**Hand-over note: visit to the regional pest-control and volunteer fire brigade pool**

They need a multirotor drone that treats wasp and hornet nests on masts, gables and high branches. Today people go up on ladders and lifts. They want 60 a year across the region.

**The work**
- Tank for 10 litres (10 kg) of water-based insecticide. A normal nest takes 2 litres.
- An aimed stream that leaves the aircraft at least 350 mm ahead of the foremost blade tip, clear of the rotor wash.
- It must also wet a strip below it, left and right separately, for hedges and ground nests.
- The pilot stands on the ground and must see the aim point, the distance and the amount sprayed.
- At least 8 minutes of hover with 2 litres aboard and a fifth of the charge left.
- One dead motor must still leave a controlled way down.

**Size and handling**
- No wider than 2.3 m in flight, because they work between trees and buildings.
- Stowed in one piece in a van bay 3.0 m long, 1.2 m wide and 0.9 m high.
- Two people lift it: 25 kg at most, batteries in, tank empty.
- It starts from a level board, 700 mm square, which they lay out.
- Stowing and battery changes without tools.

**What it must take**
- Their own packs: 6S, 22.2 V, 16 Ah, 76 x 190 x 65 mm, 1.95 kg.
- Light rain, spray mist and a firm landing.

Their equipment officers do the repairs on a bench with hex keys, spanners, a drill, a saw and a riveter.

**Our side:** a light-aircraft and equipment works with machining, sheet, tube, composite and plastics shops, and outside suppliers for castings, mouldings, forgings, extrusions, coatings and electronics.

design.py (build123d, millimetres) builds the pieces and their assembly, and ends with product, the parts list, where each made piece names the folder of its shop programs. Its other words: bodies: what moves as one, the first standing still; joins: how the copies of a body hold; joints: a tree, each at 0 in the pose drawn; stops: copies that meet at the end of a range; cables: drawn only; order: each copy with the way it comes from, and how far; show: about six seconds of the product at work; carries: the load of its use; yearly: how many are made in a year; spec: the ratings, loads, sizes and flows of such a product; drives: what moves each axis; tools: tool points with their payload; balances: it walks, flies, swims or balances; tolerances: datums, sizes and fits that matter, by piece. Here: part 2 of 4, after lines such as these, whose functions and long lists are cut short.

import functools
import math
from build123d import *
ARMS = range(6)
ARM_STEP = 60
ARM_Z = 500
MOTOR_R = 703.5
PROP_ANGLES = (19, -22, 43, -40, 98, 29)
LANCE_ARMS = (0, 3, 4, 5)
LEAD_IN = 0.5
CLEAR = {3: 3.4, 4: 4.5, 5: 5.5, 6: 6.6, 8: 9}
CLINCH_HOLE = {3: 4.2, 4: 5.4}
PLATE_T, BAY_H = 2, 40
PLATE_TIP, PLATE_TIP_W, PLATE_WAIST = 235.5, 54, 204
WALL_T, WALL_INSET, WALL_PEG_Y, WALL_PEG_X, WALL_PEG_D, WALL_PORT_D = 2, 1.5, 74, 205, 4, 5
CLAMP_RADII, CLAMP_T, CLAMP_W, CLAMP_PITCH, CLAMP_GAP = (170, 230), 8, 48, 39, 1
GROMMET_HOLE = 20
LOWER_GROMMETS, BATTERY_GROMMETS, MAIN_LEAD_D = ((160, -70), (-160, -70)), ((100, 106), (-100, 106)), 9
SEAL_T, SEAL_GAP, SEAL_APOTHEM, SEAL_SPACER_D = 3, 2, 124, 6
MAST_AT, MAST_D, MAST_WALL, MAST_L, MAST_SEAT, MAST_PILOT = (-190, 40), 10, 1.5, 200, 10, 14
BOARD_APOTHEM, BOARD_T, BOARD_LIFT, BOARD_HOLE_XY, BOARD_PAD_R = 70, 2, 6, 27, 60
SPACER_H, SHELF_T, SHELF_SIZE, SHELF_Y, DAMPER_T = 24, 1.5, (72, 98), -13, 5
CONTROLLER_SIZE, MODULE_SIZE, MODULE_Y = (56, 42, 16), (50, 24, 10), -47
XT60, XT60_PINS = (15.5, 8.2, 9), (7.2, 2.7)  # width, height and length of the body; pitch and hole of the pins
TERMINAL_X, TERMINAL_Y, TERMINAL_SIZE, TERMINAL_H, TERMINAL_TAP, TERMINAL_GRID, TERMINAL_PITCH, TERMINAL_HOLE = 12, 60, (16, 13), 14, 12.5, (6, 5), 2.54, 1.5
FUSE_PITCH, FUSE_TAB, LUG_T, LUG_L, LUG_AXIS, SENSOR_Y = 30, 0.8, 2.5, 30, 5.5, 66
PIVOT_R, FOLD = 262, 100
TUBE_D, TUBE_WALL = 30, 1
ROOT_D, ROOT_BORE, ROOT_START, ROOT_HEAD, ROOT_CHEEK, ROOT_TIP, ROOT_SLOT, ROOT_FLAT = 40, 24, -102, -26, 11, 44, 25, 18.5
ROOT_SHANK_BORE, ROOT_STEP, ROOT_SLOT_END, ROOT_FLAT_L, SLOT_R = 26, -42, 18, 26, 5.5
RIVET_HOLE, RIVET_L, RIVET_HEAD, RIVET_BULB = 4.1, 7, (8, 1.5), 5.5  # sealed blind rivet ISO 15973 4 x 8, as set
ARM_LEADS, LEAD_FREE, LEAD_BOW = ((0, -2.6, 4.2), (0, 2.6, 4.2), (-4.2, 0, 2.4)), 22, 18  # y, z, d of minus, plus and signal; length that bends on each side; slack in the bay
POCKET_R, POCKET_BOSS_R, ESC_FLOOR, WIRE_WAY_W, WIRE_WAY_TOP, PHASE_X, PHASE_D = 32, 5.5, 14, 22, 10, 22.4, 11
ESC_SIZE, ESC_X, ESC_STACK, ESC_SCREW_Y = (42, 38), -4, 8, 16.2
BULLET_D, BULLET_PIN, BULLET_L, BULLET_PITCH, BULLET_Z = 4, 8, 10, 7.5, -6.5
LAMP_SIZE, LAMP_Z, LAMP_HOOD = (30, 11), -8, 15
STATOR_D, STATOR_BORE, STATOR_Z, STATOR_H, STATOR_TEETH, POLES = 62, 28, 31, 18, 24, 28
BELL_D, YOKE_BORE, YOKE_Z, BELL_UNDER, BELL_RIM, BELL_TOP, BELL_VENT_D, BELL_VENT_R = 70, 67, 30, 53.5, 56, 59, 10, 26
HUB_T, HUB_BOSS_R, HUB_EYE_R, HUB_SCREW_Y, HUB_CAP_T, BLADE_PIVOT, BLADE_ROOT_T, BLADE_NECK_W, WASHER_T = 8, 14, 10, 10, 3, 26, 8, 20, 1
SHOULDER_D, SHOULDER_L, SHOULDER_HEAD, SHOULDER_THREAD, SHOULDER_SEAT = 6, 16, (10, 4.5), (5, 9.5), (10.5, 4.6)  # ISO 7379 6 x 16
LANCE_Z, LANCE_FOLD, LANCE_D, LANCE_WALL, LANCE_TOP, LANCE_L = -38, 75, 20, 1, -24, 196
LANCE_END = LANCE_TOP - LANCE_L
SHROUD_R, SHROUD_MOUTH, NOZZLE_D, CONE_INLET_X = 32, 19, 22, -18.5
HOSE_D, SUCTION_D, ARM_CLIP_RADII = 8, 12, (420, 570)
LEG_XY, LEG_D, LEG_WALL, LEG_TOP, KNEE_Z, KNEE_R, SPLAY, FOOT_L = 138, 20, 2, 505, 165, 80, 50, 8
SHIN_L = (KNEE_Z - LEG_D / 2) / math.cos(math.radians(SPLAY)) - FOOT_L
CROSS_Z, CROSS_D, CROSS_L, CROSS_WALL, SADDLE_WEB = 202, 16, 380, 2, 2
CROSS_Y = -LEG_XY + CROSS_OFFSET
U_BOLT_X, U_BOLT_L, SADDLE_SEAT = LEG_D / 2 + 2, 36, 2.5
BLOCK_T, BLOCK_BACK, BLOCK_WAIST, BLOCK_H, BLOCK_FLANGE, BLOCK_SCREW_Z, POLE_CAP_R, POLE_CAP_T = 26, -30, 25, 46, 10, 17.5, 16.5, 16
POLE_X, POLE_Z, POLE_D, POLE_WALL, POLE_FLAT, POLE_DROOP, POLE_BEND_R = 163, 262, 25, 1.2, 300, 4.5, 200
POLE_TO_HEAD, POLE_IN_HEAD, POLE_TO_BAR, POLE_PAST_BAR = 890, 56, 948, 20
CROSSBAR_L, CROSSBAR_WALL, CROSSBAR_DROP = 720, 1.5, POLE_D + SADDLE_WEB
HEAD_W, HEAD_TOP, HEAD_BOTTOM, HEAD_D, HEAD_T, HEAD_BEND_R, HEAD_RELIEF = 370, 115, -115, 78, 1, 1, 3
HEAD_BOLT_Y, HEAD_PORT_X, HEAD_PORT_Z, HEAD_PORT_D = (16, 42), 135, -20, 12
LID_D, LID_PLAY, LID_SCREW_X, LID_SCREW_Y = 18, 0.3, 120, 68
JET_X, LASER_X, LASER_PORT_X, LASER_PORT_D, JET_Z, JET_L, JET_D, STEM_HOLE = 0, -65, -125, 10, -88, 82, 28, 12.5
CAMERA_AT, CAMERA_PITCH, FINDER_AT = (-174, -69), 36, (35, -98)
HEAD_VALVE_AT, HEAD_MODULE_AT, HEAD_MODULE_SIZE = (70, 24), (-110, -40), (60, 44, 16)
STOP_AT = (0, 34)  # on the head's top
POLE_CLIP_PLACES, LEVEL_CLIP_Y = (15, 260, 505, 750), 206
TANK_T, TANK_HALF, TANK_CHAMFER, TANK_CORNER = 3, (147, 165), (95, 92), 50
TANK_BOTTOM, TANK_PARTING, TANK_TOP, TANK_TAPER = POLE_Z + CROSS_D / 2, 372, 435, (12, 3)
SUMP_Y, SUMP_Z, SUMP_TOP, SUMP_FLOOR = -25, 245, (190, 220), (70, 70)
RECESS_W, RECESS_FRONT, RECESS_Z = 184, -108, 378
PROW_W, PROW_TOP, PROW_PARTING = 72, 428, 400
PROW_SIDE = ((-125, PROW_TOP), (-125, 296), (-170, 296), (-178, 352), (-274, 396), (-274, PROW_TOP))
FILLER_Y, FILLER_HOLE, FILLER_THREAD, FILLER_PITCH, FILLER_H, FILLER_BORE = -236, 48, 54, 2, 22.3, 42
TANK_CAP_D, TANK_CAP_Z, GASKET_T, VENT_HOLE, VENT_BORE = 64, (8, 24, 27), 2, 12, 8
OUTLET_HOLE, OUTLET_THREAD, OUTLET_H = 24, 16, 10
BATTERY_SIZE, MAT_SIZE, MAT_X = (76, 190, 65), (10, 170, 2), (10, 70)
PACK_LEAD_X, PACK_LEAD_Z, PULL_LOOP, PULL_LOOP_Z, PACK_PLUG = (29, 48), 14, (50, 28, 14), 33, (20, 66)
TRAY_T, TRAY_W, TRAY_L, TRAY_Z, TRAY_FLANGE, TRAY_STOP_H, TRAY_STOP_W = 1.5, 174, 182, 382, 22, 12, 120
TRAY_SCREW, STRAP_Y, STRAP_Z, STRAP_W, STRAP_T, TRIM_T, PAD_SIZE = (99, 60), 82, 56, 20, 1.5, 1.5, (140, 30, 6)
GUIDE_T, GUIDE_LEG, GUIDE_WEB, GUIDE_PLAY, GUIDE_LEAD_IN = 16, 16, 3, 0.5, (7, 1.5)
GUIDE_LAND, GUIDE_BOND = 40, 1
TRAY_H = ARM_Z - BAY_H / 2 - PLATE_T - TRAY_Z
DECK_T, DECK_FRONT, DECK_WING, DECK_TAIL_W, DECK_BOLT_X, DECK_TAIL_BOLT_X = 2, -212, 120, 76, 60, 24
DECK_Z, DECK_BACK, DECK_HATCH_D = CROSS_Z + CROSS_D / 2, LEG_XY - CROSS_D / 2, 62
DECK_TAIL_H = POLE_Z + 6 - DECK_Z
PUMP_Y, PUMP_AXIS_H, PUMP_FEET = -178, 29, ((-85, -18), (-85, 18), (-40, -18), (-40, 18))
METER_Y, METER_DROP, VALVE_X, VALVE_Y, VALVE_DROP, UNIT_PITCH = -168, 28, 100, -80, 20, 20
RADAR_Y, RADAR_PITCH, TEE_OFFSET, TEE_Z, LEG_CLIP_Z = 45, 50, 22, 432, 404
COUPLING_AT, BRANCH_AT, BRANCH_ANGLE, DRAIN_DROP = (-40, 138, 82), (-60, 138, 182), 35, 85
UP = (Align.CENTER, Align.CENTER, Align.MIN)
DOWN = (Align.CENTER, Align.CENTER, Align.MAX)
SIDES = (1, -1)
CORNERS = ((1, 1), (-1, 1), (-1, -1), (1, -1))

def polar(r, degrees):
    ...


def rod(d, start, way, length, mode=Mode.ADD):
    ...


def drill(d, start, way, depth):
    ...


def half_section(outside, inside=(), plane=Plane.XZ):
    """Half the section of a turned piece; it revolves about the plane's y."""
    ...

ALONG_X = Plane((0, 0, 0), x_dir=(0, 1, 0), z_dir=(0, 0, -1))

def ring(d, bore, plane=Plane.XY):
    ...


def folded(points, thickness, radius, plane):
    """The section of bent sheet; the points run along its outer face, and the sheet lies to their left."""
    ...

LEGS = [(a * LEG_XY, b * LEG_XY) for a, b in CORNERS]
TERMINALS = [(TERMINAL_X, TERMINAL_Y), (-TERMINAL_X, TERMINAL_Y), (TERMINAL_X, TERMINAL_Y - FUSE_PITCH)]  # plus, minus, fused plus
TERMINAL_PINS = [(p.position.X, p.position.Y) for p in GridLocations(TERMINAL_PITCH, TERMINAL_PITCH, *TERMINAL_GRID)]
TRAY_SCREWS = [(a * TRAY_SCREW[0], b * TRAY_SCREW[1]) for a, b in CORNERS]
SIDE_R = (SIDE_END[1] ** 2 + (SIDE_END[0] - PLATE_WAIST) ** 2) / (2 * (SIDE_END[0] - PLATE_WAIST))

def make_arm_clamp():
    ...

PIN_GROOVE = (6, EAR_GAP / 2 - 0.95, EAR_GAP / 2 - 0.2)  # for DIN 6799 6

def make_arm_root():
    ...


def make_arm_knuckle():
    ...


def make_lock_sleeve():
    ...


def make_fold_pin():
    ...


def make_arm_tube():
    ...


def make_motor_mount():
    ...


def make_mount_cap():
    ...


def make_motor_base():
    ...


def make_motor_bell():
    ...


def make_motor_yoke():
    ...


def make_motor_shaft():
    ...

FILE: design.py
def make_pole_cap():
    with BuildPart() as cap:
        with BuildSketch(Plane.XZ) as outline:
            with Locations((CLAMP_GAP / 2, 0)):
                Rectangle(POLE_CAP_R - CLAMP_GAP / 2, BLOCK_H, align=(Align.MIN, Align.CENTER))
            fillet(outline.vertices().group_by(Axis.X)[-1], 2.5)
            Circle(POLE_D / 2, mode=Mode.SUBTRACT)
        extrude(amount=POLE_CAP_T / 2, both=True)
        for s in SIDES:
            drill(CLEAR[4], (0, 0, s * BLOCK_SCREW_Z), (1, 0, 0), POLE_CAP_R)
    return cap.part


DECK_HOLES = [*[(x, PUMP_Y + y) for x, y in PUMP_FEET], *[(s * DECK_BOLT_X, CROSS_Y) for s in SIDES], *[(s * UNIT_PITCH / 2, METER_Y) for s in SIDES],
              *[(a * VALVE_X, VALVE_Y + b * UNIT_PITCH / 2) for a, b in CORNERS], *[(s * RADAR_PITCH / 2, RADAR_Y) for s in SIDES]]


def deck_outline(back):
    half = [(DECK_WING - 20, DECK_FRONT), (DECK_WING - 20, CROSS_Y + 8), (DECK_WING, CROSS_Y + 22), (DECK_WING, VALVE_Y + 20), (DECK_TAIL_W / 2, RADAR_Y - 35), (DECK_TAIL_W / 2, back)]
    with BuildSketch() as outline:
        Polygon(*half, *[(-x, y) for x, y in half[::-1]], align=None)
        fillet(outline.vertices().filter_by_position(Axis.Y, DECK_FRONT - 1, RADAR_Y), 8)
        with Locations(*DECK_HOLES):
            Circle(CLEAR[4] / 2, mode=Mode.SUBTRACT)
        for at, size in (((0, VALVE_Y), (130, 50)), ((0, 90), (44, 40)), ((56, PUMP_Y + 4), (56, 50))):
            with Locations(at):
                RectangleRounded(*size, 10, mode=Mode.SUBTRACT)
        with Locations((0, SUMP_Y)):  # the outlet, with its strainer, is screwed out through here
            Circle(DECK_HATCH_D / 2, mode=Mode.SUBTRACT)
            Rectangle(DECK_HATCH_D, SUMP_Y - VALVE_Y, align=(Align.CENTER, Align.MAX), mode=Mode.SUBTRACT)
    return outline.sketch


def make_pump_deck():
    start = DECK_BACK - 10
    with BuildPart() as deck:
        extrude(deck_outline(start), DECK_T, dir=(0, 0, 1))
        extrude(folded([(start, 0), (DECK_BACK, 0), (DECK_BACK, DECK_TAIL_H)], DECK_T, DECK_T, Plane.YZ), DECK_TAIL_W / 2, both=True)
        for s in SIDES:
            drill(CLEAR[4], (s * DECK_TAIL_BOLT_X, start, POLE_Z - DECK_Z), (0, 1, 0), 12)
    return deck.part


# ---------------------------------------------------------------- boom and head

def pole_end(side):
    """Where the pole's middle turns into its front (1), which stays level to keep the head off the ground, or its rear slope (-1); y runs along the pole."""
    return Pos(0, side * POLE_FLAT, 0) * Rot(POLE_DROOP if side < 0 else 0, 0, 0)


def at(place, x=0, y=0, z=0):
    return tuple((place * Pos(x, y, z)).position)


def toward(place, x, y, z):
    return tuple(Vector(at(place, x, y, z)) - place.position)


POLE_FRONT, POLE_REAR = POLE_TO_HEAD + POLE_IN_HEAD, POLE_TO_BAR + POLE_PAST_BAR


def make_pole():
    with BuildPart() as pole:
        with BuildLine() as path:
            FilletPolyline(at(pole_end(-1), y=-POLE_REAR), at(pole_end(-1)), at(pole_end(1), y=POLE_FRONT), radius=POLE_BEND_R)
        sweep(ring(POLE_D, POLE_D - 2 * POLE_WALL, Plane(at(pole_end(-1), y=-POLE_REAR), z_dir=toward(pole_end(-1), 0, 1, 0))), path.line)
        drill(CLEAR[8], at(pole_end(-1), 0, -POLE_TO_BAR, -POLE_D), toward(pole_end(-1), 0, 0, 1), 2 * POLE_D)
        for y in HEAD_BOLT_Y:
            drill(CLEAR[4], at(pole_end(1), -POLE_D, POLE_TO_HEAD + y), (1, 0, 0), 2 * POLE_D)
    return pole.part


def pole_insert(bolt, depths):
    """Closes an end of a pole, and keeps the bolts there from crushing it."""
    bore, end = POLE_D - 2 * POLE_WALL - 0.3, -max(depths) - 14
    with BuildPart() as plug:
        revolve(half_section([(bore - 2, end), (bore, end + 1), (bore, 0), (POLE_D, 0), (POLE_D, 1), (POLE_D - 2, 2)]), Axis.Z)
        for depth in depths:
            drill(CLEAR[bolt], (0, -POLE_D, -depth), (0, 1, 0), 2 * POLE_D)
    return plug.part


def make_pole_plug():
    return pole_insert(8, [POLE_PAST_BAR])


def make_pole_core():
    return pole_insert(4, [POLE_IN_HEAD - y for y in HEAD_BOLT_Y])


def make_crossbar_saddle():
    with BuildPart() as saddle:  # between two crossed tubes
        Cylinder(POLE_D / 2 + 2, POLE_D / 2 + SADDLE_WEB)
        drill(POLE_D, (-POLE_D, 0, CROSSBAR_DROP / 2), (1, 0, 0), 2 * POLE_D)
        drill(POLE_D, (0, -POLE_D, -CROSSBAR_DROP / 2), (0, 1, 0), 2 * POLE_D)
        Hole(CLEAR[8] / 2)
    return saddle.part


def make_crossbar_core():
    with BuildPart() as core:  # keeps the eye bolt from crushing the crossbar
        Cylinder(POLE_D / 2 - CROSSBAR_WALL - 0.15, 28)
        chamfer(core.edges().filter_by(GeomType.CIRCLE), 1)
        drill(CLEAR[8], (-POLE_D, 0, 0), (1, 0, 0), 2 * POLE_D)
    return core.part


def make_crossbar():
    with BuildPart() as bar:  # of steel, so that it balances the head
        extrude(ring(POLE_D, POLE_D - 2 * CROSSBAR_WALL, Plane.YZ), CROSSBAR_L / 2, both=True)
        with Locations(*[(s * POLE_X, 0) for s in SIDES]):
            Hole(CLEAR[8] / 2)
    return bar.part


def folded_tray(x, low, high, y, depth):
    """Adds a tray of sheet whose floor lies outside at y, with walls that reach depth along y and a relief at each corner."""
    up, across = [(y + depth, high), (y, high), (y, low), (y + depth, low)], [(-x, y + depth), (-x, y), (x, y), (x, y + depth)]
    if depth < 0:
        up, across = up[::-1], across[::-1]
    extrude(folded(up, HEAD_T, HEAD_BEND_R, Plane.YZ), x - HEAD_RELIEF, both=True)
    extrude(folded(across, HEAD_T, HEAD_BEND_R, Plane.XY.offset(low + HEAD_RELIEF)), high - low - 2 * HEAD_RELIEF, dir=(0, 0, 1))


POLE_PORT_D = POLE_D + 4
BOX_FACE_HOLES = [*[(s * POLE_X, 0, POLE_PORT_D) for s in SIDES], *[(s * HEAD_PORT_X, HEAD_PORT_Z, HEAD_PORT_D + 2) for s in SIDES]]  # x, z, d
BOX_TOP_HOLES = [(s * LID_SCREW_X, LID_SCREW_Y, CLINCH_HOLE[3]) for s in SIDES]  # x, y, d
BOX_FLOOR_HOLES = [*BOX_TOP_HOLES, *[(HEAD_VALVE_AT[0], HEAD_VALVE_AT[1] + s * UNIT_PITCH / 2, CLEAR[4]) for s in SIDES]]
LID_SCREWS = [*[(CAMERA_AT[0], CAMERA_AT[1] + s * CAMERA_PITCH / 2) for s in SIDES], *[(FINDER_AT[0] + s * UNIT_PITCH / 2, FINDER_AT[1]) for s in SIDES]]  # x, z
LID_HOLES = [(JET_X, JET_Z, STEM_HOLE), (LASER_X, JET_Z, STEM_HOLE), (LASER_PORT_X, JET_Z, LASER_PORT_D), (*CAMERA_AT, 8), (*FINDER_AT, 8), *[(*p, CLEAR[4]) for p in LID_SCREWS]]
LID_OUT = HEAD_T + LID_PLAY


def make_head_box():
    with BuildPart() as box:  # its open corners drain it; all that it holds is sealed or potted
        folded_tray(HEAD_W / 2, HEAD_BOTTOM, HEAD_TOP, 0, HEAD_D)
        for x, z, d in BOX_FACE_HOLES:
            drill(d, (x, 0, z), (0, 1, 0), HEAD_T)
        for holes, z, way in ((BOX_TOP_HOLES, HEAD_TOP, -1), (BOX_FLOOR_HOLES, HEAD_BOTTOM, 1)):
            for x, y, d in holes:
                drill(d, (x, y, z), (0, 0, way), HEAD_T)
        for y in HEAD_BOLT_Y:
            drill(CLEAR[4], (-HEAD_W / 2, y, 0), (1, 0, 0), HEAD_W)
        drill(STEM_HOLE, (*STOP_AT, HEAD_TOP), (0, 0, -1), HEAD_T)
    return box.part


LID_Y = HEAD_D + HEAD_T + HEAD_BEND_R


def make_head_lid():
    with BuildPart() as lid:  # carries jet, laser, camera and range finder, all above its lower edge; the box's walls spring to meet its rim
        folded_tray(HEAD_W / 2 + LID_OUT, HEAD_BOTTOM - LID_OUT, HEAD_TOP + LID_OUT, LID_Y, -LID_D)
        for x, y, _ in BOX_TOP_HOLES:
            drill(CLEAR[3], (x, y, HEAD_BOTTOM - 5), (0, 0, 1), HEAD_TOP - HEAD_BOTTOM + 10)
        for x, z, d in LID_HOLES:
            drill(d, (x, LID_Y, z), (0, -1, 0), HEAD_T)
    return lid.part


SADDLE_X = HEAD_W / 2 - HEAD_T - POLE_X


def make_pole_saddle():
    with BuildPart() as saddle:  # fills the gap between a pole and the box's wall
        with BuildSketch(Plane.XZ.offset(-(HEAD_BOLT_Y[0] + HEAD_BOLT_Y[1]) / 2)) as outline:
            with Locations((SADDLE_X, 0)):
                Rectangle(SADDLE_X - 5, POLE_D + 3, align=(Align.MAX, Align.CENTER))
            fillet(outline.vertices().group_by(Axis.X)[-1], 2)
            Circle(POLE_D / 2, mode=Mode.SUBTRACT)
        extrude(amount=22, both=True)
        for y in HEAD_BOLT_Y:
            drill(CLEAR[4], (0, y, 0), (1, 0, 0), SADDLE_X)
    return saddle.part


# ---------------------------------------------------------------- tank and batteries

def tank_plan(z, inset):
    (x, y), (a, b) = TANK_HALF, TANK_CHAMFER
    half = [(a, -y), (x, -b), (x, b), (a, y)]
    with BuildSketch(Plane.XY.offset(z)) as plan:
        Polygon(*half, *[(-u, -v) for u, v in half], align=None)
        if inset:
            offset(amount=-inset, kind=Kind.INTERSECTION)
        fillet(plan.vertices(), TANK_CORNER - inset)
    return plan.sketch


def recess(inset):
    """The trough for the batteries, open to the top and toward the head."""
    with BuildPart() as trough:
        with BuildSketch(Plane.XY.offset(RECESS_Z - inset)), Locations((0, RECESS_FRONT - inset)):
            Rectangle(RECESS_W + 2 * inset, 400, align=(Align.CENTER, Align.MIN))
        extrude(amount=100, taper=-2)
        fillet(trough.edges(), 7 + inset)
    return trough.part


def creases(part):
    """The edges at which two faces meet at an angle."""
    normals = [(edge, [face.normal_at(edge @ 0.5) for face in part.faces() if edge in face.edges()]) for edge in part.edges()]
    return [edge for edge, ways in normals if ways[0].get_angle(ways[-1]) > 30]


@functools.cache
def tank_form(inset=0):
    """The tank's outside, or with an inset of one wall its inside."""
    with BuildPart() as prow:  # carries the filler behind the body, and runs down the wall as a rib
        with BuildSketch(Plane.YZ):
            Polygon(*PROW_SIDE, align=None)
            if inset:
                offset(amount=-inset, kind=Kind.INTERSECTION)
        extrude(amount=PROW_W / 2 - inset, both=True)
        fillet(prow.edges(), 6.5 - inset)
    with BuildPart() as form:
        loft([tank_plan(TANK_BOTTOM + inset, TANK_TAPER[0] + inset), tank_plan(TANK_PARTING, inset), tank_plan(TANK_TOP - inset, TANK_TAPER[1] + inset)], ruled=True)
        fillet(form.edges().filter_by_position(Axis.Z, TANK_PARTING - 0.1, TANK_PARTING + 0.1), 40 - inset)
        fillet(form.edges().group_by(Axis.Z)[-1], 24 - inset)
        fillet(form.edges().group_by(Axis.Z)[0], 12 - inset)
        add(recess(inset), mode=Mode.SUBTRACT)
        fillet(creases(form.part), 6 - inset)
        add(prow.part)
        fillet(creases(form.part), 3 + inset)
        for y, z, size in ((SUMP_Y, SUMP_Z, SUMP_FLOOR), (0, TANK_BOTTOM + 4, SUMP_TOP)):
            with BuildSketch(Plane.XY.offset(z + inset)), Locations((0, y)):
                RectangleRounded(size[0] - inset / 2, size[1] - inset / 2, 25)
        loft()
    return form.part


def make_tank():
    with BuildPart() as tank:  # 10.7 litres to the brim
        add(tank_form())
        add(tank_form(TANK_T), mode=Mode.SUBTRACT)
        drill(FILLER_HOLE, (0, FILLER_Y, PROW_TOP), (0, 0, -1), 2 * TANK_T)
        drill(OUTLET_HOLE, (0, SUMP_Y, SUMP_Z), (0, 0, 1), 2 * TANK_T)
    return tank.part


FILLER_NECK = ([(FILLER_HOLE - 1.4, -TANK_T), (FILLER_HOLE - 0.4, LEAD_IN - TANK_T), (FILLER_HOLE - 0.4, 0), (59, 0), (59, 3), (FILLER_THREAD, 3), (FILLER_THREAD, FILLER_H - 1.5),
                (FILLER_THREAD - 3, FILLER_H)], [(FILLER_BORE, -TANK_T), (FILLER_BORE, FILLER_H)])
FILLER_RELIEF = (FILLER_THREAD - 3, 3, 7)
TANK_CAP = ([(TANK_CAP_D - 1, TANK_CAP_Z[0]), (TANK_CAP_D, TANK_CAP_Z[0] + LEAD_IN), (TANK_CAP_D, TANK_CAP_Z[2] - 2), (TANK_CAP_D - 4, TANK_CAP_Z[2])],
            [(FILLER_THREAD, TANK_CAP_Z[0]), (FILLER_THREAD, TANK_CAP_Z[1]), (VENT_HOLE, TANK_CAP_Z[1]), (VENT_HOLE, TANK_CAP_Z[2])])
CAP_RELIEF = (FILLER_THREAD + 1, TANK_CAP_Z[1] - 4, TANK_CAP_Z[1])
OUTLET_BOSS = ([(35, -OUTLET_H), (36, LEAD_IN - OUTLET_H), (36, 0), (OUTLET_HOLE - 0.4, 0), (OUTLET_HOLE - 0.4, TANK_T - LEAD_IN), (OUTLET_HOLE - 1.4, TANK_T)],
               [(OUTLET_THREAD, -OUTLET_H), (OUTLET_THREAD, TANK_T)])


def make_filler_neck():
    with BuildPart() as neck:  # spin-welded into the tank; M54 x 2
        revolve(half_section(*FILLER_NECK), Axis.Z)
        d, low, high = FILLER_RELIEF
        extrude(ring(FILLER_THREAD + 1, d, Plane.XY.offset(low)), high - low, mode=Mode.SUBTRACT)
    return neck.part


def make_tank_cap():
    with BuildPart() as cap:
        revolve(half_section(*TANK_CAP), Axis.Z)
        d, low, high = CAP_RELIEF
        drill(d, (0, 0, low), (0, 0, 1), high - low)
    return cap.part


def make_cap_gasket():
    with BuildPart() as gasket:
        extrude(ring(FILLER_THREAD - 0.5, FILLER_BORE - 2), GASKET_T)
    return gasket.part


def make_outlet_boss():
    with BuildPart() as boss:  # spin-welded into the sump; M16 x 1.5
        revolve(half_section(*OUTLET_BOSS), Axis.Z)
    return boss.part


TRAY_WINDOWS = [(-45, TRAY_H / 2, 72), (41, TRAY_H / 2, 66)]  # y, z, length
TRAY_WINDOW_H, STRAP_SLOT = 70, (STRAP_W + 4, 3)
TRAY_STOP_Y = -BATTERY_SIZE[1] / 2 - TRIM_T - TRAY_T
PACK_Z = TRAY_T + MAT_SIZE[2]


def tray_slots():
    with BuildSketch() as slots:
        with GridLocations(sum(MAT_X), TRAY_L / 2 + 14, 2, 2):
            RectangleRounded(MAT_X[1] - MAT_X[0] - 16, 56, 8)
    return slots.sketch


def make_battery_tray():
    x = TRAY_W / 2
    with BuildPart() as tray:  # hangs under the body and holds the tank down; the packs slide in from the front, up to its lip
        hat = [(-x - TRAY_FLANGE, TRAY_H - TRAY_T), (-x, TRAY_H - TRAY_T), (-x, 0), (x, 0), (x, TRAY_H - TRAY_T), (x + TRAY_FLANGE, TRAY_H - TRAY_T)]
        extrude(folded(hat, TRAY_T, TRAY_T, Plane.XZ), TRAY_L / 2, both=True)
        extrude(folded([(TRAY_STOP_Y, TRAY_STOP_H), (TRAY_STOP_Y, 0), (0, 0)], TRAY_T, TRAY_T, Plane.YZ), TRAY_STOP_W / 2, both=True)
        extrude(tray_slots(), TRAY_T, mode=Mode.SUBTRACT)
        with BuildSketch(Plane.YZ):
            for y, z, length in TRAY_WINDOWS:
                with Locations((y, z)):
                    RectangleRounded(length, TRAY_WINDOW_H, 10)
            with Locations((STRAP_Y, STRAP_Z)):
                SlotOverall(*STRAP_SLOT, rotation=90)
        extrude(amount=x, both=True, mode=Mode.SUBTRACT)
        with Locations(*TRAY_SCREWS):
            Hole(CLEAR[4] / 2)
    return tray.part


def make_battery_guide():
    width, depth = TRAY_W - 2 * TRAY_T - 0.6, TRAY_H - PACK_Z - BATTERY_SIZE[2] - GUIDE_PLAY
    with BuildPart() as guide:  # hangs between the tray's walls; it leads the packs in, and holds them down and together
        with BuildSketch(Plane.XZ):
            Rectangle(width, depth + GUIDE_LEG, align=(Align.CENTER, Align.MAX))
            with Locations((0, -depth / 2)), GridLocations((width - GUIDE_WEB) / 4, 0, 4, 1):
                RectangleRounded((width - GUIDE_WEB) / 4 - GUIDE_WEB, depth - 2 * GUIDE_WEB, 3, mode=Mode.SUBTRACT)
        extrude(amount=GUIDE_T / 2, both=True)
        for y, (wider, higher) in ((-GUIDE_T / 2, (0, 0)), (0, (0, 0)), (GUIDE_T / 2, GUIDE_LEAD_IN)):
            with BuildSketch(Plane.XZ.offset(-y)), Locations((0, higher - depth)):
                Rectangle(2 * (BATTERY_SIZE[0] + GUIDE_PLAY + wider), 2 * GUIDE_LEG, align=(Align.CENTER, Align.MAX))
        loft(ruled=True, mode=Mode.SUBTRACT)
        with GridLocations(width + GUIDE_LAND, 0, 2, 1):  # beds for an elastic MS-polymer glue, which lets the nylon grow on the plate; the dry land between them sets the height
            Box(width, GUIDE_T, GUIDE_BOND, align=DOWN, mode=Mode.SUBTRACT)
    return guide.part


def make_battery_mat():
    with BuildPart() as mat:  # a runner that keeps a pack off the metal
        with BuildSketch():
            RectangleRounded(*MAT_SIZE[:2], 4)
        extrude(amount=MAT_SIZE[2])
    return mat.part


def make_tank_pad():
    with BuildPart() as pad:  # squeezed by a third between tray and tank
        with BuildSketch():
            RectangleRounded(*PAD_SIZE[:2], 4)
        extrude(amount=PAD_SIZE[2])
    return pad.part


# ---------------------------------------------------------------- standard parts

def make_screw(kind, d, length):
    """ISO 4762 cap, ISO 7380 button or ISO 10642 countersunk head."""
    head = {"cap": [(d, 0), (1.5 * d + 1, 0), (1.5 * d + 1, 0.9 * d), (1.3 * d + 1, d)],
            "button": [(d, 0), (min(1.9 * d, 10.5), 0), (min(1.9 * d, 10.5), 0.1 * d), (1.5 * d, 0.36 * d), (0.85 * d, 0.55 * d)],
            "countersunk": [(d, -0.62 * d), (2.24 * d, 0)]}[kind]
    with BuildPart() as screw:
        revolve(half_section([(0.78 * d, -length), (d, 0.12 * d - length), *head]), Axis.Z)
        with BuildSketch(Plane.XY.offset(head[-1][1])):
            RegularPolygon({3: 2.5, 4: 3, 5: 4}[d] / 2 if kind == "cap" else {3: 2, 4: 2.5, 5: 3, 6: 4}[d] / 2, 6, major_radius=False)
        extrude(amount=-(0.55 if kind == "cap" else 0.35) * d, mode=Mode.SUBTRACT)
    return screw.part


def make_shoulder_screw():
    (head, height), (d, length), shoulder = SHOULDER_HEAD, SHOULDER_THREAD, SHOULDER_D - 0.03
    with BuildPart() as screw:  # ISO 7379
        revolve(half_section([(d - 1, -SHOULDER_L - length), (d, LEAD_IN - SHOULDER_L - length), (d, -SHOULDER_L), (shoulder, -SHOULDER_L), (shoulder, 0), (head, 0),
                              (head, height - LEAD_IN), (head - 1, height)]), Axis.Z)
        with BuildSketch(Plane.XY.offset(height)):
            RegularPolygon(1.5, 6, major_radius=False)
        extrude(amount=-2.5, mode=Mode.SUBTRACT)
    return screw.part


def make_blind_rivet(grip):
    head, height = RIVET_HEAD
    with BuildPart() as rivet:  # as set: its shank fills the holes, and its closed end swells behind them
        revolve(half_section([(RIVET_HOLE - 1, -RIVET_L), (RIVET_HOLE, LEAD_IN - RIVET_L), (RIVET_HOLE, -grip - 2.5), (RIVET_BULB, -grip - 1.5), (RIVET_BULB, -grip - 0.5),
                              (RIVET_HOLE, -grip - 0.15), (RIVET_HOLE, 0), (head, 0), (head, 0.4), (head / 2, height)]), Axis.Z)
        drill(2.2, (0, 0, height), (0, 0, -1), height)
    return rivet.part


def make_u_bolt():
    with BuildPart() as bolt:
        with BuildLine() as path:
            Line((U_BOLT_X, U_BOLT_L), (U_BOLT_X, 0))
            ThreePointArc((U_BOLT_X, 0), (0, -U_BOLT_X), (-U_BOLT_X, 0))
            Line((-U_BOLT_X, 0), (-U_BOLT_X, U_BOLT_L))
        with BuildSketch(Plane((U_BOLT_X, U_BOLT_L, 0), z_dir=(0, 1, 0))):
            Circle(2)
        sweep(path=path.line)
    return bolt.part


def make_nut(d, flats, height, collar=0):
    with BuildPart() as nut:
        with BuildSketch():
            RegularPolygon(flats / 2, 6, major_radius=False)
        extrude(amount=height)
        if collar:
            rod(0.92 * flats, (0, 0, height), (0, 0, 1), collar)
        Hole(d / 2)
    return nut.part


def make_washer(bore, d, thickness):
    with BuildPart() as washer:
        extrude(ring(d, bore), thickness)
    return washer.part


def make_dowel(d, length):
    with BuildPart() as dowel:
        Cylinder(d / 2, length, align=UP)
        chamfer(dowel.edges().filter_by(GeomType.CIRCLE), 0.4)
    return dowel.part


def make_clinch_nut(d, body, height):
    with BuildPart() as nut:
        revolve(half_section([(CLINCH_HOLE[d], -0.9), (CLINCH_HOLE[d], 0), (body, 0), (body, height)], [(d, -0.9), (d, height)]), Axis.Z)
    return nut.part


def make_pin_clip():
    with BuildPart() as clip:
        extrude(ring(12, PIN_GROOVE[0]), 0.7)
        Box(8, 5.2, 2, align=(Align.MIN, Align.CENTER, Align.MIN), mode=Mode.SUBTRACT)
    return clip.part


def make_eye_bolt():
    with BuildPart() as bolt:
        revolve(half_section([(7, -65), (8, -64.5), (8, 0), (17, 0), (17, 3), (10, 8)]), Axis.Z)
        with Locations(Plane.XZ.shift_origin((0, 0, 21))):
            Torus(14, 4)
    return bolt.part


def make_hex_spacer():
    with BuildPart() as spacer:
        with BuildSketch():
            RegularPolygon(2.75, 6, major_radius=False)
        extrude(amount=SPACER_H)
        Cylinder(1.5, 7, align=DOWN)
        drill(3, (0, 0, SPACER_H), (0, 0, -1), 8)
    return spacer.part


def make_grommet(hole, sheet):
    with BuildPart() as grommet:
        revolve(half_section([(1.1 * hole, -2), (1.2 * hole, 0), (hole, 0), (hole, sheet), (1.2 * hole, sheet), (1.1 * hole, sheet + 2)], [(hole - 4, -2), (hole - 4, sheet + 2)]), Axis.Z)
    return grommet.part


def make_membrane_grommet(leads, hole=GROMMET_HOLE, sheet=PLATE_T):
    with BuildPart() as grommet:  # its membrane is pierced for each lead, and closes round it
        add(make_grommet(hole, sheet))
        Cylinder(hole / 2 - 1, sheet, align=UP)
        for x, y, d in leads:
            drill(d, (x, y, 0), (0, 0, 1), sheet)
    return grommet.part


def make_root_bung():
    with BuildPart() as bung:  # shuts the bay, and grips the leads so that no pull reaches the plug
        revolve(half_section([(TUBE_D - 1, -2), (TUBE_D - 1, 0), (ROOT_SHANK_BORE + 0.3, 0), (ROOT_SHANK_BORE + 0.3, 7), (ROOT_SHANK_BORE - 1, 8)],
                             [(0, -2), (0, 3), (ROOT_SHANK_BORE - 6, 3), (ROOT_SHANK_BORE - 6, 8)], ALONG_X), Axis.X)
        for y, z, d in ARM_LEADS:
            drill(d, (-2, y, z), (1, 0, 0), 5)
    return bung.part


def make_wall_vent():
    with BuildPart() as vent:  # its membrane passes air, and no water
        revolve(half_section([(WALL_PORT_D - 1, -WALL_T - 2), (WALL_PORT_D + 1, -WALL_T), (WALL_PORT_D, -WALL_T), (WALL_PORT_D, 0), (WALL_PORT_D + 3, 0), (WALL_PORT_D + 2, 1.5)]), Axis.Z)
        drill(WALL_PORT_D - 2, (0, 0, 1), (0, 0, -1), WALL_T + 3)
    return vent.part


def make_cap_vent():
    top = TANK_CAP_Z[2] - TANK_CAP_Z[1]
    with BuildPart() as vent:  # its lips open at 0.5 kPa to let air in as the tank empties, and shut against the liquid; drawn open
        revolve(half_section([(VENT_BORE + 1, -9), (VENT_HOLE - 1, -2), (VENT_HOLE + 1.5, 0), (VENT_HOLE + 0.2, 0), (VENT_HOLE + 0.2, top), (VENT_HOLE + 5, top), (VENT_HOLE + 4, top + 1.5)],
                             [(VENT_BORE, -9), (VENT_BORE, top + 1.5)]), Axis.Z)
    return vent.part


def make_lip_trim():
    with BuildPart() as trim:
        with BuildSketch(Plane.YZ):
            with Locations((0, TRIM_T)):
                RectangleRounded(TRAY_T + 2 * TRIM_T, TRAY_STOP_H - TRAY_T, 1, align=(Align.CENTER, Align.MAX))
            Rectangle(TRAY_T, TRAY_STOP_H, align=(Align.CENTER, Align.MAX), mode=Mode.SUBTRACT)
        extrude(amount=TRAY_STOP_W / 2, both=True)
    return trim.part


def make_foot():
    with BuildPart() as foot:  # a solid bumper, which gives some millimetres in a firm landing
        Sphere(LEG_D / 2)
        Cylinder(LEG_D / 2, FOOT_L, align=UP)
        rod(LEG_D - 2 * LEG_WALL + 0.4, (0, 0, FOOT_L), (0, 0, 1), 18)
    return foot.part


def make_tube_plug(d, wall):
    with BuildPart() as plug:
        bore = d - 2 * wall + 0.04
        revolve(half_section([(bore - 2, -11), (bore, -10), (bore, 0), (d, 0), (d, 1), (d - 2, 2)]), Axis.Z)
        drill(bore - 4, (0, 0, 0), (0, 0, -1), 11)
    return plug.part


def hose_drop(tube):
    return tube / 2 + 1.5 + HOSE_D / 2


def make_hose_clip(tube, drop):
    with BuildPart() as clip:
        with BuildSketch(Plane.YZ):
            Circle(tube / 2 + 1.2)
            Rectangle(4, drop, align=(Align.CENTER, Align.MAX))
            Rectangle(tube / 2 + 5, 5, align=(Align.MIN, Align.CENTER))  # latch
            with Locations((0, -drop)):
                Circle(HOSE_D / 2 + 1.7)
                Circle(HOSE_D / 2 + 0.4, mode=Mode.SUBTRACT)
            Circle(tube / 2, mode=Mode.SUBTRACT)
        extrude(amount=3, both=True)
    return clip.part


def make_strap():
    wall, front = TRAY_W / 2, BATTERY_SIZE[1] / 2 + STRAP_T / 2
    half = [(wall + 1, STRAP_Y), (wall - TRAY_T - 2, STRAP_Y), (BATTERY_SIZE[0], front)]
    with BuildPart() as strap:  # across the tray's mouth; it draws the packs back against the lip
        with BuildSketch():
            with BuildLine():
                FilletPolyline(*half, *[(-x, y) for x, y in half[::-1]], radius=2)
            trace(line_width=STRAP_T)
            with Locations(*[(s * (wall + 1.5), STRAP_Y) for s in SIDES]):  # ends, doubled and sewn
                Rectangle(3, 12)
        extrude(amount=STRAP_W / 2, both=True)
        with Locations((0, front, 0)):  # buckle
            Box(36, 9, STRAP_W + 6, align=(Align.CENTER, Align.MIN, Align.CENTER))
    return strap.part


# ---------------------------------------------------------------- bought units

def make_case(size, corner=3, edge=1):
    with BuildPart() as case:
        with BuildSketch():
            RectangleRounded(*size[:2], corner)
        extrude(amount=size[2])
        chamfer(case.edges().group_by(Axis.Z)[-1], edge)
    return case.part


def make_battery():
    with BuildPart() as pack:
        Box(*BATTERY_SIZE, align=UP)
        fillet(pack.edges(), 3)
        with BuildSketch(Plane.XY.offset(PULL_LOOP_Z)), Locations((0, BATTERY_SIZE[1] / 2)):  # pull loop
            RectangleRounded(PULL_LOOP[0], 2 * PULL_LOOP[1], 14)
            RectangleRounded(PULL_LOOP[0] - 3, 2 * PULL_LOOP[1] - 3, 12.5, mode=Mode.SUBTRACT)
        extrude(amount=PULL_LOOP[2] / 2, both=True)
    return pack.part


def make_controller():
    w, l, h = CONTROLLER_SIZE
    with BuildPart() as unit:
        add(make_case(CONTROLLER_SIZE, 4, 1.5))
        with Locations(*[(s * w / 2, y, h / 2) for s in SIDES for y in (-14, -7, 0, 7, 14)], *[(x, s * l / 2, h / 2) for s in SIDES for x in (-16, -8, 0, 8, 16)]):
            Box(5, 5, 6, mode=Mode.SUBTRACT)  # keyed sockets
    return unit.part


@functools.cache
def make_stator_core():
    with BuildPart() as core:
        with BuildSketch():
            Circle(19)
            Circle(STATOR_BORE / 2, mode=Mode.SUBTRACT)
            with PolarLocations(24, STATOR_TEETH):
                Rectangle(11.6, 2.6)
        extrude(amount=STATOR_H)
        with BuildSketch():
            Circle(STATOR_D / 2)
            Circle(STATOR_D / 2 - 1.5, mode=Mode.SUBTRACT)
            with PolarLocations(STATOR_D / 2, STATOR_TEETH, 180 / STATOR_TEETH):
                Rectangle(5, 1.6, mode=Mode.SUBTRACT)
        extrude(amount=STATOR_H)
    return core.part


def make_stator_winding():
    with BuildPart() as coil:
        with BuildSketch(Plane.YZ.offset(20)), Locations((0, STATOR_H / 2)):
            SlotOverall(STATOR_H + 5.5, 5, rotation=90)
            Rectangle(2.6, STATOR_H, mode=Mode.SUBTRACT)
        extrude(amount=9)
    with BuildPart() as winding:
        with PolarLocations(0, STATOR_TEETH):
            add(coil.part)
        extrude(ring(44, 41, Plane.XY.offset(STATOR_H + 1)), 2.5)
    return winding.part


def make_magnet_ring():
    with BuildPart() as magnets:
        extrude(ring(YOKE_BORE - 0.06, STATOR_D + 1), STATOR_H + 2)
        with PolarLocations(STATOR_D / 2 + 1, POLES):
            Box(4, 1.4, STATOR_H, align=UP, mode=Mode.SUBTRACT)
    return magnets.part


BULLET_Y = (0, BULLET_PITCH, -BULLET_PITCH)


def make_esc():
    w, l = ESC_SIZE
    with BuildPart() as esc:  # heat spreader, six FETs, board, and a potted block with the capacitors and three sockets for the phases
        with BuildSketch():
            RectangleRounded(w, l, 5)
        extrude(amount=-3)
        with Locations((0, 0, -3)), GridLocations(12, 16, 3, 2):
            Box(9, 11, 3, align=DOWN)
        with BuildSketch(Plane.XY.offset(-6)):
            RectangleRounded(w, l, 5)
        extrude(amount=-2)
        for s in SIDES:
            rod(5.2, (0, s * ESC_SCREW_Y, 0), (0, 0, -1), ESC_STACK)
            drill(3.2, (0, s * ESC_SCREW_Y, 0), (0, 0, -1), ESC_STACK)
        with Locations((0, 0, -ESC_STACK)):
            Box(w / 2, 25, 17, align=(Align.MAX, Align.CENTER, Align.MAX))
        for y in BULLET_Y:
            drill(BULLET_D, (0, y, BULLET_Z - ESC_FLOOR), (-1, 0, 0), BULLET_PIN + 0.5)
    return esc.part


def make_phase_plug():
    with BuildPart() as plug:  # slim enough to pass the phase hole
        revolve(half_section([(BULLET_D - 1, -BULLET_PIN), (BULLET_D + 0.02, 1 - BULLET_PIN), (BULLET_D + 0.02, 0), (BULLET_D + 1.5, 0), (BULLET_D + 1.5, BULLET_L)]), Axis.Z)
    return plug.part


def make_arm_lamp():
    with BuildPart() as lamp:
        with BuildSketch(Plane.YZ):
            RectangleRounded(LAMP_SIZE[0] + 0.2, LAMP_SIZE[1] + 0.2, 3.1)
        extrude(amount=13)
        fillet(lamp.edges().group_by(Axis.X)[-1], 2.9)
    return lamp.part

def make_light_strip(length):
    with BuildPart() as strip:
        with BuildSketch():
            with Locations((PLATE_WAIST + SIDE_R, 0)):
                Circle(SIDE_R + WALL_INSET)
                Circle(SIDE_R + WALL_INSET - 3, mode=Mode.SUBTRACT)
            with Locations((PLATE_WAIST, 0)):
                Rectangle(40, length, mode=Mode.INTERSECT)
        extrude(amount=7, both=True)
    return strip.part


def make_gnss():
    with BuildPart() as unit:
        revolve(half_section([(16, -14), (18, 0), (66, 3), (72, 7), (72, 15), (62, 21), (30, 23)]), Axis.Z)
        drill(MAST_D + 0.1, (0, 0, 0), (0, 0, -1), 14)
    return unit.part


def make_radio():
    with BuildPart() as unit:
        Cylinder(21, 38, align=UP)
        fillet(unit.edges().group_by(Axis.Z)[-1], 8)
    return unit.part


def make_socket():
    w, h, l = XT60
    with BuildPart() as socket:  # keyed by two bevelled corners
        with Locations((-2, 0, 0)):
            Box(l + 3, w, h, align=(Align.MIN, Align.CENTER, Align.MIN))
        extrude(plug_nose(0.03), 7)
        for s in SIDES:
            rod(XT60_PINS[1] - 0.2, (0, s * XT60_PINS[0] / 2, 0), (0, 0, -1), BOARD_T + 1)
    return socket.part


def plug_nose(tight=0):
    w, h, l = XT60
    with BuildSketch(Plane.YZ.offset(l + 1)) as nose:
        with Locations((0, h / 2)):
            Rectangle(w - 2 + tight, h - 2 + tight)
        chamfer(nose.vertices().group_by(Axis.X)[0], 2)
    return nose.sketch


def make_plug():
    w, h, l = XT60
    with BuildPart() as plug:
        with Locations((l + 1, 0, 0)):
            Box(20, w, h, align=(Align.MIN, Align.CENTER, Align.MIN))
        extrude(plug_nose(), 7.5, mode=Mode.SUBTRACT)
    return plug.part


def make_terminal():
    with BuildPart() as terminal:
        Box(*TERMINAL_SIZE, TERMINAL_H, align=UP)
        with Locations(*TERMINAL_PINS):
            Cylinder(TERMINAL_HOLE / 2 - 0.1, BOARD_T + 1, align=DOWN)
        drill(6, (0, 0, TERMINAL_H), (0, 0, -1), TERMINAL_TAP)
    return terminal.part


def make_main_fuse():
    with BuildPart() as fuse:  # MIDI, ISO 8820-5 type SF30
        Box(12, 42, FUSE_TAB, align=UP)
        with Locations((0, 0, FUSE_TAB / 2)):
            Box(12, 16, 8)
        with Locations(*[(0, s * FUSE_PITCH / 2) for s in SIDES]):
            Hole(3.2)
    return fuse.part


def make_ring_lug():
    with BuildPart() as lug:
        with BuildSketch():
            Circle(6.5)
            Rectangle(13, 14, align=(Align.CENTER, Align.MIN))
            Circle(3.2, mode=Mode.SUBTRACT)
        extrude(amount=LUG_T)
        rod(2 * LUG_AXIS - 0.4, (0, 11, LUG_AXIS), (0, 1, 0), LUG_L - 11)
    return lug.part


MAIN_LEAD_H = BOARD_LIFT + BOARD_T + TERMINAL_H + FUSE_TAB + LUG_AXIS


def make_current_sensor():
    with BuildPart() as sensor:  # the plus lead passes through its window
        with BuildSketch(Plane.XZ):
            Circle(10)
            Rectangle(16, MAIN_LEAD_H, align=(Align.CENTER, Align.MAX))
            Circle(MAIN_LEAD_D / 2 + 0.5, mode=Mode.SUBTRACT)
        extrude(amount=5, both=True)
    return sensor.part


def make_inline(d, length):
    with BuildPart() as joint:  # two halves that pull apart at the collar
        revolve(half_section([(d - 3, -length / 2), (d, 4 - length / 2), (d, -3), (d + 3, -3), (d + 3, 3), (d, 3), (d, length / 2 - 4), (d - 3, length / 2)]), Axis.Z)
    return joint.part


def port(start, way, length, hose=HOSE_D):
    """A push-in port that opens at the end of its length."""
    rod(hose + 5, start, way, length)
    drill(hose, Vector(start) + Vector(way) * length, -Vector(way), 8)


FITTING_L = 20


def make_fitting(ways):
    with BuildPart() as fitting:
        Box(14, 14, 14)
        for way in ways:
            port((0, 0, 0), way, FITTING_L)
        for way in ways:
            drill(6, (0, 0, 0), way, FITTING_L)
    return fitting.part


COUPLING_L = 60


def make_hose_coupling():
    with BuildPart() as coupling:
        add(make_inline(20, COUPLING_L))
        Hole(3)
        for s in SIDES:
            drill(HOSE_D, (0, 0, s * COUPLING_L / 2), (0, 0, -s), 8)
    return coupling.part


DRAIN_WAYS = [(s * polar(1, BRANCH_ANGLE)[1], 0, polar(1, BRANCH_ANGLE)[0]) for s in (-1, 1)]  # in, out
BRANCH_WAYS = ((0, -1, 0), (0, 0, -1), tuple(-v for v in DRAIN_WAYS[0]))  # in, head, drain


def make_drain_tap():
    with BuildPart() as tap:  # a quarter turn of its key lets the pump empty and rinse the tank; drawn as one piece
        rod(20, (0, -9, 0), (0, 1, 0), 18)
        for way in DRAIN_WAYS:
            port((0, 0, 0), way, FITTING_L)
        with Locations((0, -9, 0)):
            Box(4, 10, 22, align=(Align.CENTER, Align.MAX, Align.CENTER))
    return tap.part


ELBOW_DROP, ELBOW_L = 13, 24


def make_outlet_elbow():
    with BuildPart() as elbow:
        revolve(half_section([(15, -ELBOW_DROP - 9), (19, -ELBOW_DROP - 7), (19, -4), (24, -4), (24, 0), (OUTLET_THREAD, 0), (OUTLET_THREAD, 12), (13, 12), (13, 40)]), Axis.Z)
        port((0, 0, -ELBOW_DROP), (0, -1, 0), ELBOW_L, SUCTION_D)
        drill(9, (0, 0, -ELBOW_DROP - 4.5), (0, 0, 1), 55)
        drill(8, (0, 0, -ELBOW_DROP), (0, -1, 0), ELBOW_L)
        with Locations((0, 0, 14)), PolarLocations(6, 6):
            Box(6, 1.5, 20, align=UP, mode=Mode.SUBTRACT)  # strainer
    return elbow.part


PUMP_PORT, PUMP_END = 38, -98


def make_pump():
    with BuildPart() as pump:  # motor and foot
        rod(48, (-25, 0, PUMP_AXIS_H), (-1, 0, 0), -25 - PUMP_END)
        fillet(pump.edges().group_by(Axis.X)[0], 5)
        with Locations((-62.5, 0, 0)):
            Box(59, 50, 12, align=UP)
        drill(30.5, (-25, 0, PUMP_AXIS_H), (-1, 0, 0), 45)
        drill(8.05, (-25, 0, PUMP_AXIS_H), (-1, 0, 0), 60)
        for x, y in PUMP_FEET:
            drill(4, (x, y, 0), (0, 0, 1), 9)
    return pump.part


def make_pump_head():
    with BuildPart() as head:
        with BuildSketch(Plane.YZ), Locations((0, PUMP_AXIS_H)):
            RectangleRounded(50, 48, 10)
        extrude(amount=25, both=True)
        port((0, 0, PUMP_AXIS_H), (0, 1, 0), PUMP_PORT, SUCTION_D)
        port((0, 0, PUMP_AXIS_H), (0, -1, 0), PUMP_PORT)
        drill(24, (-25, 0, PUMP_AXIS_H), (1, 0, 0), 16)
    return head.part


def make_pump_rotor():
    with BuildPart() as rotor:  # shaft, magnet drum and eccentric
        rod(8, (-84.8, 0, PUMP_AXIS_H), (1, 0, 0), 75.6)
        rod(29.5, (-69, 0, PUMP_AXIS_H), (1, 0, 0), 42)
        rod(18, (-21, 0, PUMP_AXIS_H + 1.5), (1, 0, 0), 8)
    return rotor.part


METER_L = 28


def make_flowmeter():
    with BuildPart() as meter:
        Box(32, 24, METER_DROP - 8, align=DOWN)
        rod(30, (0, 0, -METER_DROP + 10), (0, 0, -1), 21)
        for s in SIDES:
            port((0, 0, -METER_DROP), (0, s, 0), METER_L)
            drill(4, (s * UNIT_PITCH / 2, 0, 0), (0, 0, -1), 9)
        drill(5, (0, -METER_L, -METER_DROP), (0, 1, 0), 2 * METER_L)
    return meter.part


VALVE_PORT, VALVE_H = 26, 66


def make_valve():
    with BuildPart() as valve:
        with BuildSketch():
            RectangleRounded(30, 30, 4)
        extrude(amount=-30)
        rod(30, (0, 0, -30), (0, 0, -1), VALVE_H - 30)
        for s in SIDES:
            port((0, 0, -VALVE_DROP), (s, 0, 0), VALVE_PORT)
            drill(4, (0, s * UNIT_PITCH / 2, 0), (0, 0, -1), 9)
    return valve.part


def make_valve_lamp():
    with BuildPart() as lamp:
        rod(26, (0, 0, -VALVE_H), (0, 0, -1), 16)
        fillet(lamp.edges().group_by(Axis.Z)[0], 10)
    return lamp.part


RADAR_SIZE = (104, 74, 28)


def make_radar():
    with BuildPart() as radar:
        add(make_case(RADAR_SIZE, 10, 5))
        for s in SIDES:
            drill(4, (s * RADAR_PITCH / 2, 0, 0), (0, 0, 1), 9)
    return radar.part


NOZZLE_L, FAN_PORT = 32, 34


def nozzle_body():
    plug = LANCE_D - 2 * LANCE_WALL - 0.1
    revolve(half_section([(NOZZLE_D, -NOZZLE_L), (NOZZLE_D, 0), (plug, 0), (plug, 19), (plug - 2, 20)]), Axis.Z)


def make_fan_nozzle():
    with BuildPart() as nozzle:
        nozzle_body()
        port((0, 0, -14), (0, 1, 0), FAN_PORT)
        rod(18, (0, 0, -16), (1, 0, 0), 20)
        rod(27, (18, 0, -16), (1, 0, 0), 14)  # anti-drip valve
        rod(15, (32, 0, -16), (1, 0, 0), 7)
        drill(5, (0, 0, -14), (0, 1, 0), FAN_PORT)
        drill(6, (0, 0, -NOZZLE_L), (0, 0, 1), 21)
    return nozzle.part


def make_cone_nozzle():
    with BuildPart() as nozzle:
        nozzle_body()
        with Locations((CONE_INLET_X / 2, 0, -26)):
            Box(-CONE_INLET_X, 9, 10)
        rod(10, (CONE_INLET_X, 0, -31), (0, 0, 1), 16)
        drill(HOSE_D, (CONE_INLET_X, 0, -15), (0, 0, -1), 8)
        drill(5, (CONE_INLET_X, 0, -15), (0, 0, -1), 14)
        drill(4, (CONE_INLET_X, 0, -26), (1, 0, 0), -CONE_INLET_X)
        drill(6, (0, 0, -NOZZLE_L), (0, 0, 1), 9)
    return nozzle.part


def make_nozzle_tip():
    with BuildPart() as tip:
        revolve(half_section([(7, -28), (12, -26), (13, -20), (24, -16), (27, -3), (27, 0)]), Axis.Z)
        with Locations((0, 0, -10)):
            Box(4, 36, 12)
        drill(2, (0, 0, -28), (0, 0, 1), 28)
    return tip.part


STEM_L = 12
STEM = [(12, -STEM_L), (12, 0), (22, 0), (22, 4), (16, 4), (16, JET_L / 2), (JET_D, JET_L / 2 + 4)]


def make_jet_nozzle():
    with BuildPart() as jet:
        revolve(half_section([*STEM, (JET_D, JET_L - 8), (JET_D / 2, JET_L)]), Axis.Z)
        for d, depth in ((HOSE_D, 10), (5, STEM_L + JET_L - 8), (2, STEM_L + JET_L)):
            drill(d, (0, 0, -STEM_L), (0, 0, 1), depth)
    return jet.part


def make_laser():
    with BuildPart() as laser:
        revolve(half_section([*STEM, (JET_D, JET_L - 3), (JET_D - 6, JET_L)]), Axis.Z)
        drill(12, (0, 0, JET_L), (0, 0, -1), 3)
    return laser.part


def make_stop_switch():
    with BuildPart() as switch:  # its button lies 6 mm below a guard ring, which has a drain; drawn as one piece
        revolve(half_section([(12, -STEM_L), (12, 0), (36, 0), (36, 20)], [(0, -STEM_L), (0, 14), (22, 14), (22, 8), (26, 8), (26, 20)]), Axis.Z)
        drill(3, (0, 12, 10), (0, 1, 0), 8)
    return switch.part


FINDER_SIZE = (36, 20, 34)


def make_range_finder():
    with BuildPart() as finder:
        add(make_case(FINDER_SIZE, 6, 2))
        for s in SIDES:
            drill(11, (s * 7.5, 0, FINDER_SIZE[2]), (0, 0, -1), 2)
            drill(4, (s * UNIT_PITCH / 2, 0, 0), (0, 0, 1), 9)
    return finder.part


CAMERA_SIZE, CAMERA_OFFSET = (34, 44, 62), -9


def make_camera():
    w, l, h = CAMERA_SIZE
    with BuildPart() as camera:
        with BuildSketch(Plane.XZ), Locations((CAMERA_OFFSET, 0)):
            RectangleRounded(w, h, 6)
        extrude(amount=-l)
        rod(26, (CAMERA_OFFSET, l, -8), (0, 1, 0), 16)
        drill(19, (CAMERA_OFFSET, l + 16, -8), (0, -1, 0), 3)
        for s in SIDES:
            drill(4, (0, 0, s * CAMERA_PITCH / 2), (0, 1, 0), 9)
    return camera.part


def make_camera_aerial():
    with BuildPart() as aerial:
        rod(28, (CAMERA_OFFSET, CAMERA_SIZE[1] / 2, CAMERA_SIZE[2] / 2), (0, 0, 1), 20)
        fillet(aerial.edges().group_by(Axis.Z)[-1], 9)
    return aerial.part


# ---------------------------------------------------------------- places

FLIP = Rot(180, 0, 0)
TO_X, TO_MINUS_X, TO_Y, TO_MINUS_Y = Rot(0, 90, 0), Rot(0, -90, 0), Rot(-90, 0, 0), Rot(90, 0, 0)  # where a piece's z comes to lie
BODY = Pos(0, 0, ARM_Z)
UNDER, FLOOR, CEILING, ROOF = (BODY * Pos(0, 0, z) for z in (-BAY_H / 2 - PLATE_T, -BAY_H / 2, BAY_H / 2, BAY_H / 2 + PLATE_T))
BOARD = FLOOR * Pos(0, 0, BOARD_LIFT)
BOARD_TOP = BOARD * Pos(0, 0, BOARD_T)
SHELF = BOARD_TOP * Pos(0, 0, SPACER_H)
SHELF_TOP = SHELF * Pos(0, 0, SHELF_T)
CONTROLLER = SHELF_TOP * Pos(0, 0, DAMPER_T)
CANOPY = ROOF * Pos(0, 0, SEAL_GAP)
MAST = ROOF * Pos(*MAST_AT)
ARM = [BODY * Rot(0, 0, k * ARM_STEP) for k in ARMS]
SIDE = [place * Rot(0, 0, ARM_STEP / 2) for place in ARM]
PIVOT = [place * Pos(PIVOT_R, 0) for place in ARM]
EARS = [place * way for place in PIVOT for way in (Rot(0, 0, 90), FLIP * Rot(0, 0, -90))]  # upper, lower
SLEEVE = [place * Pos(ROOT_TIP, 0) * TO_X for place in PIVOT]
POD = [place * Pos(MOTOR_R, 0) for place in ARM]
ROTOR = [BODY * Pos(*polar(MOTOR_R, k * ARM_STEP)) * Rot(0, 0, PROP_ANGLES[k]) for k in ARMS]
HUB = [place * Pos(0, 0, BELL_TOP) for place in ROTOR]
EYES = [[place * Rot(0, 0, a) * Pos(BLADE_PIVOT, 0, HUB_T + WASHER_T + BLADE_ROOT_T / 2) for a in (0, 180)] for place in HUB]
LANCE = {k: POD[k] * Pos(0, 0, LANCE_Z) for k in LANCE_ARMS}
NOZZLE = {k: place * Pos(0, 0, LANCE_END) for k, place in LANCE.items()}
SOCKETS = [BOARD_TOP * Rot(0, 0, k * ARM_STEP) * Pos(BOARD_PAD_R, 0) for k in ARMS]
POSTS = [BOARD_TOP * Pos(*p, TERMINAL_H) for p in TERMINALS]
LUG_TURN = math.degrees(math.atan2(BATTERY_GROMMETS[0][0] - TERMINAL_X, BATTERY_GROMMETS[0][1] - TERMINAL_Y))
LUGS = [POSTS[0] * Pos(0, 0, FUSE_TAB) * Rot(0, 0, -LUG_TURN), POSTS[1] * Rot(0, 0, LUG_TURN)]
SENSOR = LUGS[0] * Pos(0, SENSOR_Y, LUG_AXIS)
VENTED_WALLS = (0, 1, 2, 5)
STACKS = [*[place * Pos(0, 0, LUG_T) for place in LUGS], POSTS[2] * Pos(0, 0, FUSE_TAB)]
LEG = [Pos(x, y) * Rot(0, 0, 45 + 90 * k) for k, (x, y) in enumerate(LEGS)]
FEET = [place * Pos(0, 0, KNEE_Z) * Rot(0, -SPLAY, 0) * Pos(0, 0, -SHIN_L - FOOT_L) for place in LEG]
BLOCKS = [Pos(x, y, POLE_Z) * Rot(0, 0, 0 if x > 0 else 180) for x, y in LEGS]
OUTWARD = [Pos(x, y) * Rot(0, 0, 0 if y > 0 else 180) for x, y in LEGS]
POLES_AT = [Pos(s * POLE_X, 0, POLE_Z) for s in SIDES]
HEAD = Pos(0, 0, POLE_Z) * pole_end(1) * Pos(0, POLE_TO_HEAD)
TAIL = Pos(0, 0, POLE_Z) * pole_end(-1) * Pos(0, -POLE_TO_BAR)
SADDLES = [HEAD * Pos(s * POLE_X, 0) * Rot(0, 0 if s > 0 else 180, 0) for s in SIDES]
LID_PLACES = [HEAD * Pos(x, y, z) * way for z, way in ((HEAD_TOP, Rot(0, 0, 0)), (HEAD_BOTTOM, FLIP)) for x, y, _ in BOX_TOP_HOLES]
LID = HEAD * Pos(0, LID_Y)
JET, LASER, FINDER = (LID * Pos(x, 0, z) * TO_Y for x, z in ((JET_X, JET_Z), (LASER_X, JET_Z), FINDER_AT))
CAMERA = LID * Pos(CAMERA_AT[0], 0, CAMERA_AT[1])
STOP = HEAD * Pos(*STOP_AT, HEAD_TOP)
TRANSMITTER = LID * Pos(HEAD_MODULE_AT[0], -HEAD_T, HEAD_MODULE_AT[1]) * TO_MINUS_Y
DECK = Pos(0, 0, DECK_Z)
PUMP = DECK * Pos(0, PUMP_Y, DECK_T)
METER = DECK * Pos(0, METER_Y)
RADAR = DECK * Pos(0, RADAR_Y) * FLIP
VALVES = [*[DECK * Pos(s * VALVE_X, VALVE_Y) for s in SIDES], HEAD * Pos(*HEAD_VALVE_AT, HEAD_BOTTOM + HEAD_T) * FLIP]
CROSS = DECK * Pos(0, VALVE_Y, -METER_DROP)
TEES = [Pos(s * (LEG_XY + TEE_OFFSET), -LEG_XY, TEE_Z) for s in SIDES]
COUPLING = Pos(*COUPLING_AT) * Rot(0, -25, 0)
BRANCH = Pos(*BRANCH_AT)
DRAIN = BRANCH * Pos(Vector(BRANCH_WAYS[2]) * DRAIN_DROP)
FILLER, OUTLET = Pos(0, FILLER_Y, PROW_TOP), Pos(0, SUMP_Y, SUMP_Z)
ELBOW = OUTLET * Pos(0, 0, -OUTLET_H)
TRAY = Pos(0, 0, TRAY_Z)
PACKS = [TRAY * Pos(s * BATTERY_SIZE[0] / 2, 0, PACK_Z) for s in SIDES]
PACK_LEAD_H, MAIN_BEND = TRAY_Z + PACK_Z + PACK_LEAD_Z, 3 * MAIN_LEAD_D + 2
PACK_PLUGS = [*[UNDER * Pos(x, y + MAIN_BEND + PACK_PLUG[1] / 2, 1 - MAIN_BEND) * TO_Y for x, y in BATTERY_GROMMETS],  # beside the packs' way out
              Pos(PACK_LEAD_X[0], BATTERY_SIZE[1] / 2 + 2 * PULL_LOOP[1] + PACK_PLUG[1] / 2, PACK_LEAD_H) * TO_Y]
POLE_CLIPS = [*[place * pole_end(1) * Pos(0, y) * Rot(0, 0, -s * 90) for s, place in zip(SIDES, POLES_AT) for y in POLE_CLIP_PLACES], POLES_AT[1] * Pos(0, LEVEL_CLIP_Y) * Rot(0, 0, 90)]

if __name__ == "__main__":
    clamp, root, knuckle, sleeve, pin, tube = make_arm_clamp(), make_arm_root(), make_arm_knuckle(), make_lock_sleeve(), make_fold_pin(), make_arm_tube()
    mount, mount_cap, base, bell, yoke, shaft = make_motor_mount(), make_mount_cap(), make_motor_base(), make_motor_bell(), make_motor_yoke(), make_motor_shaft()
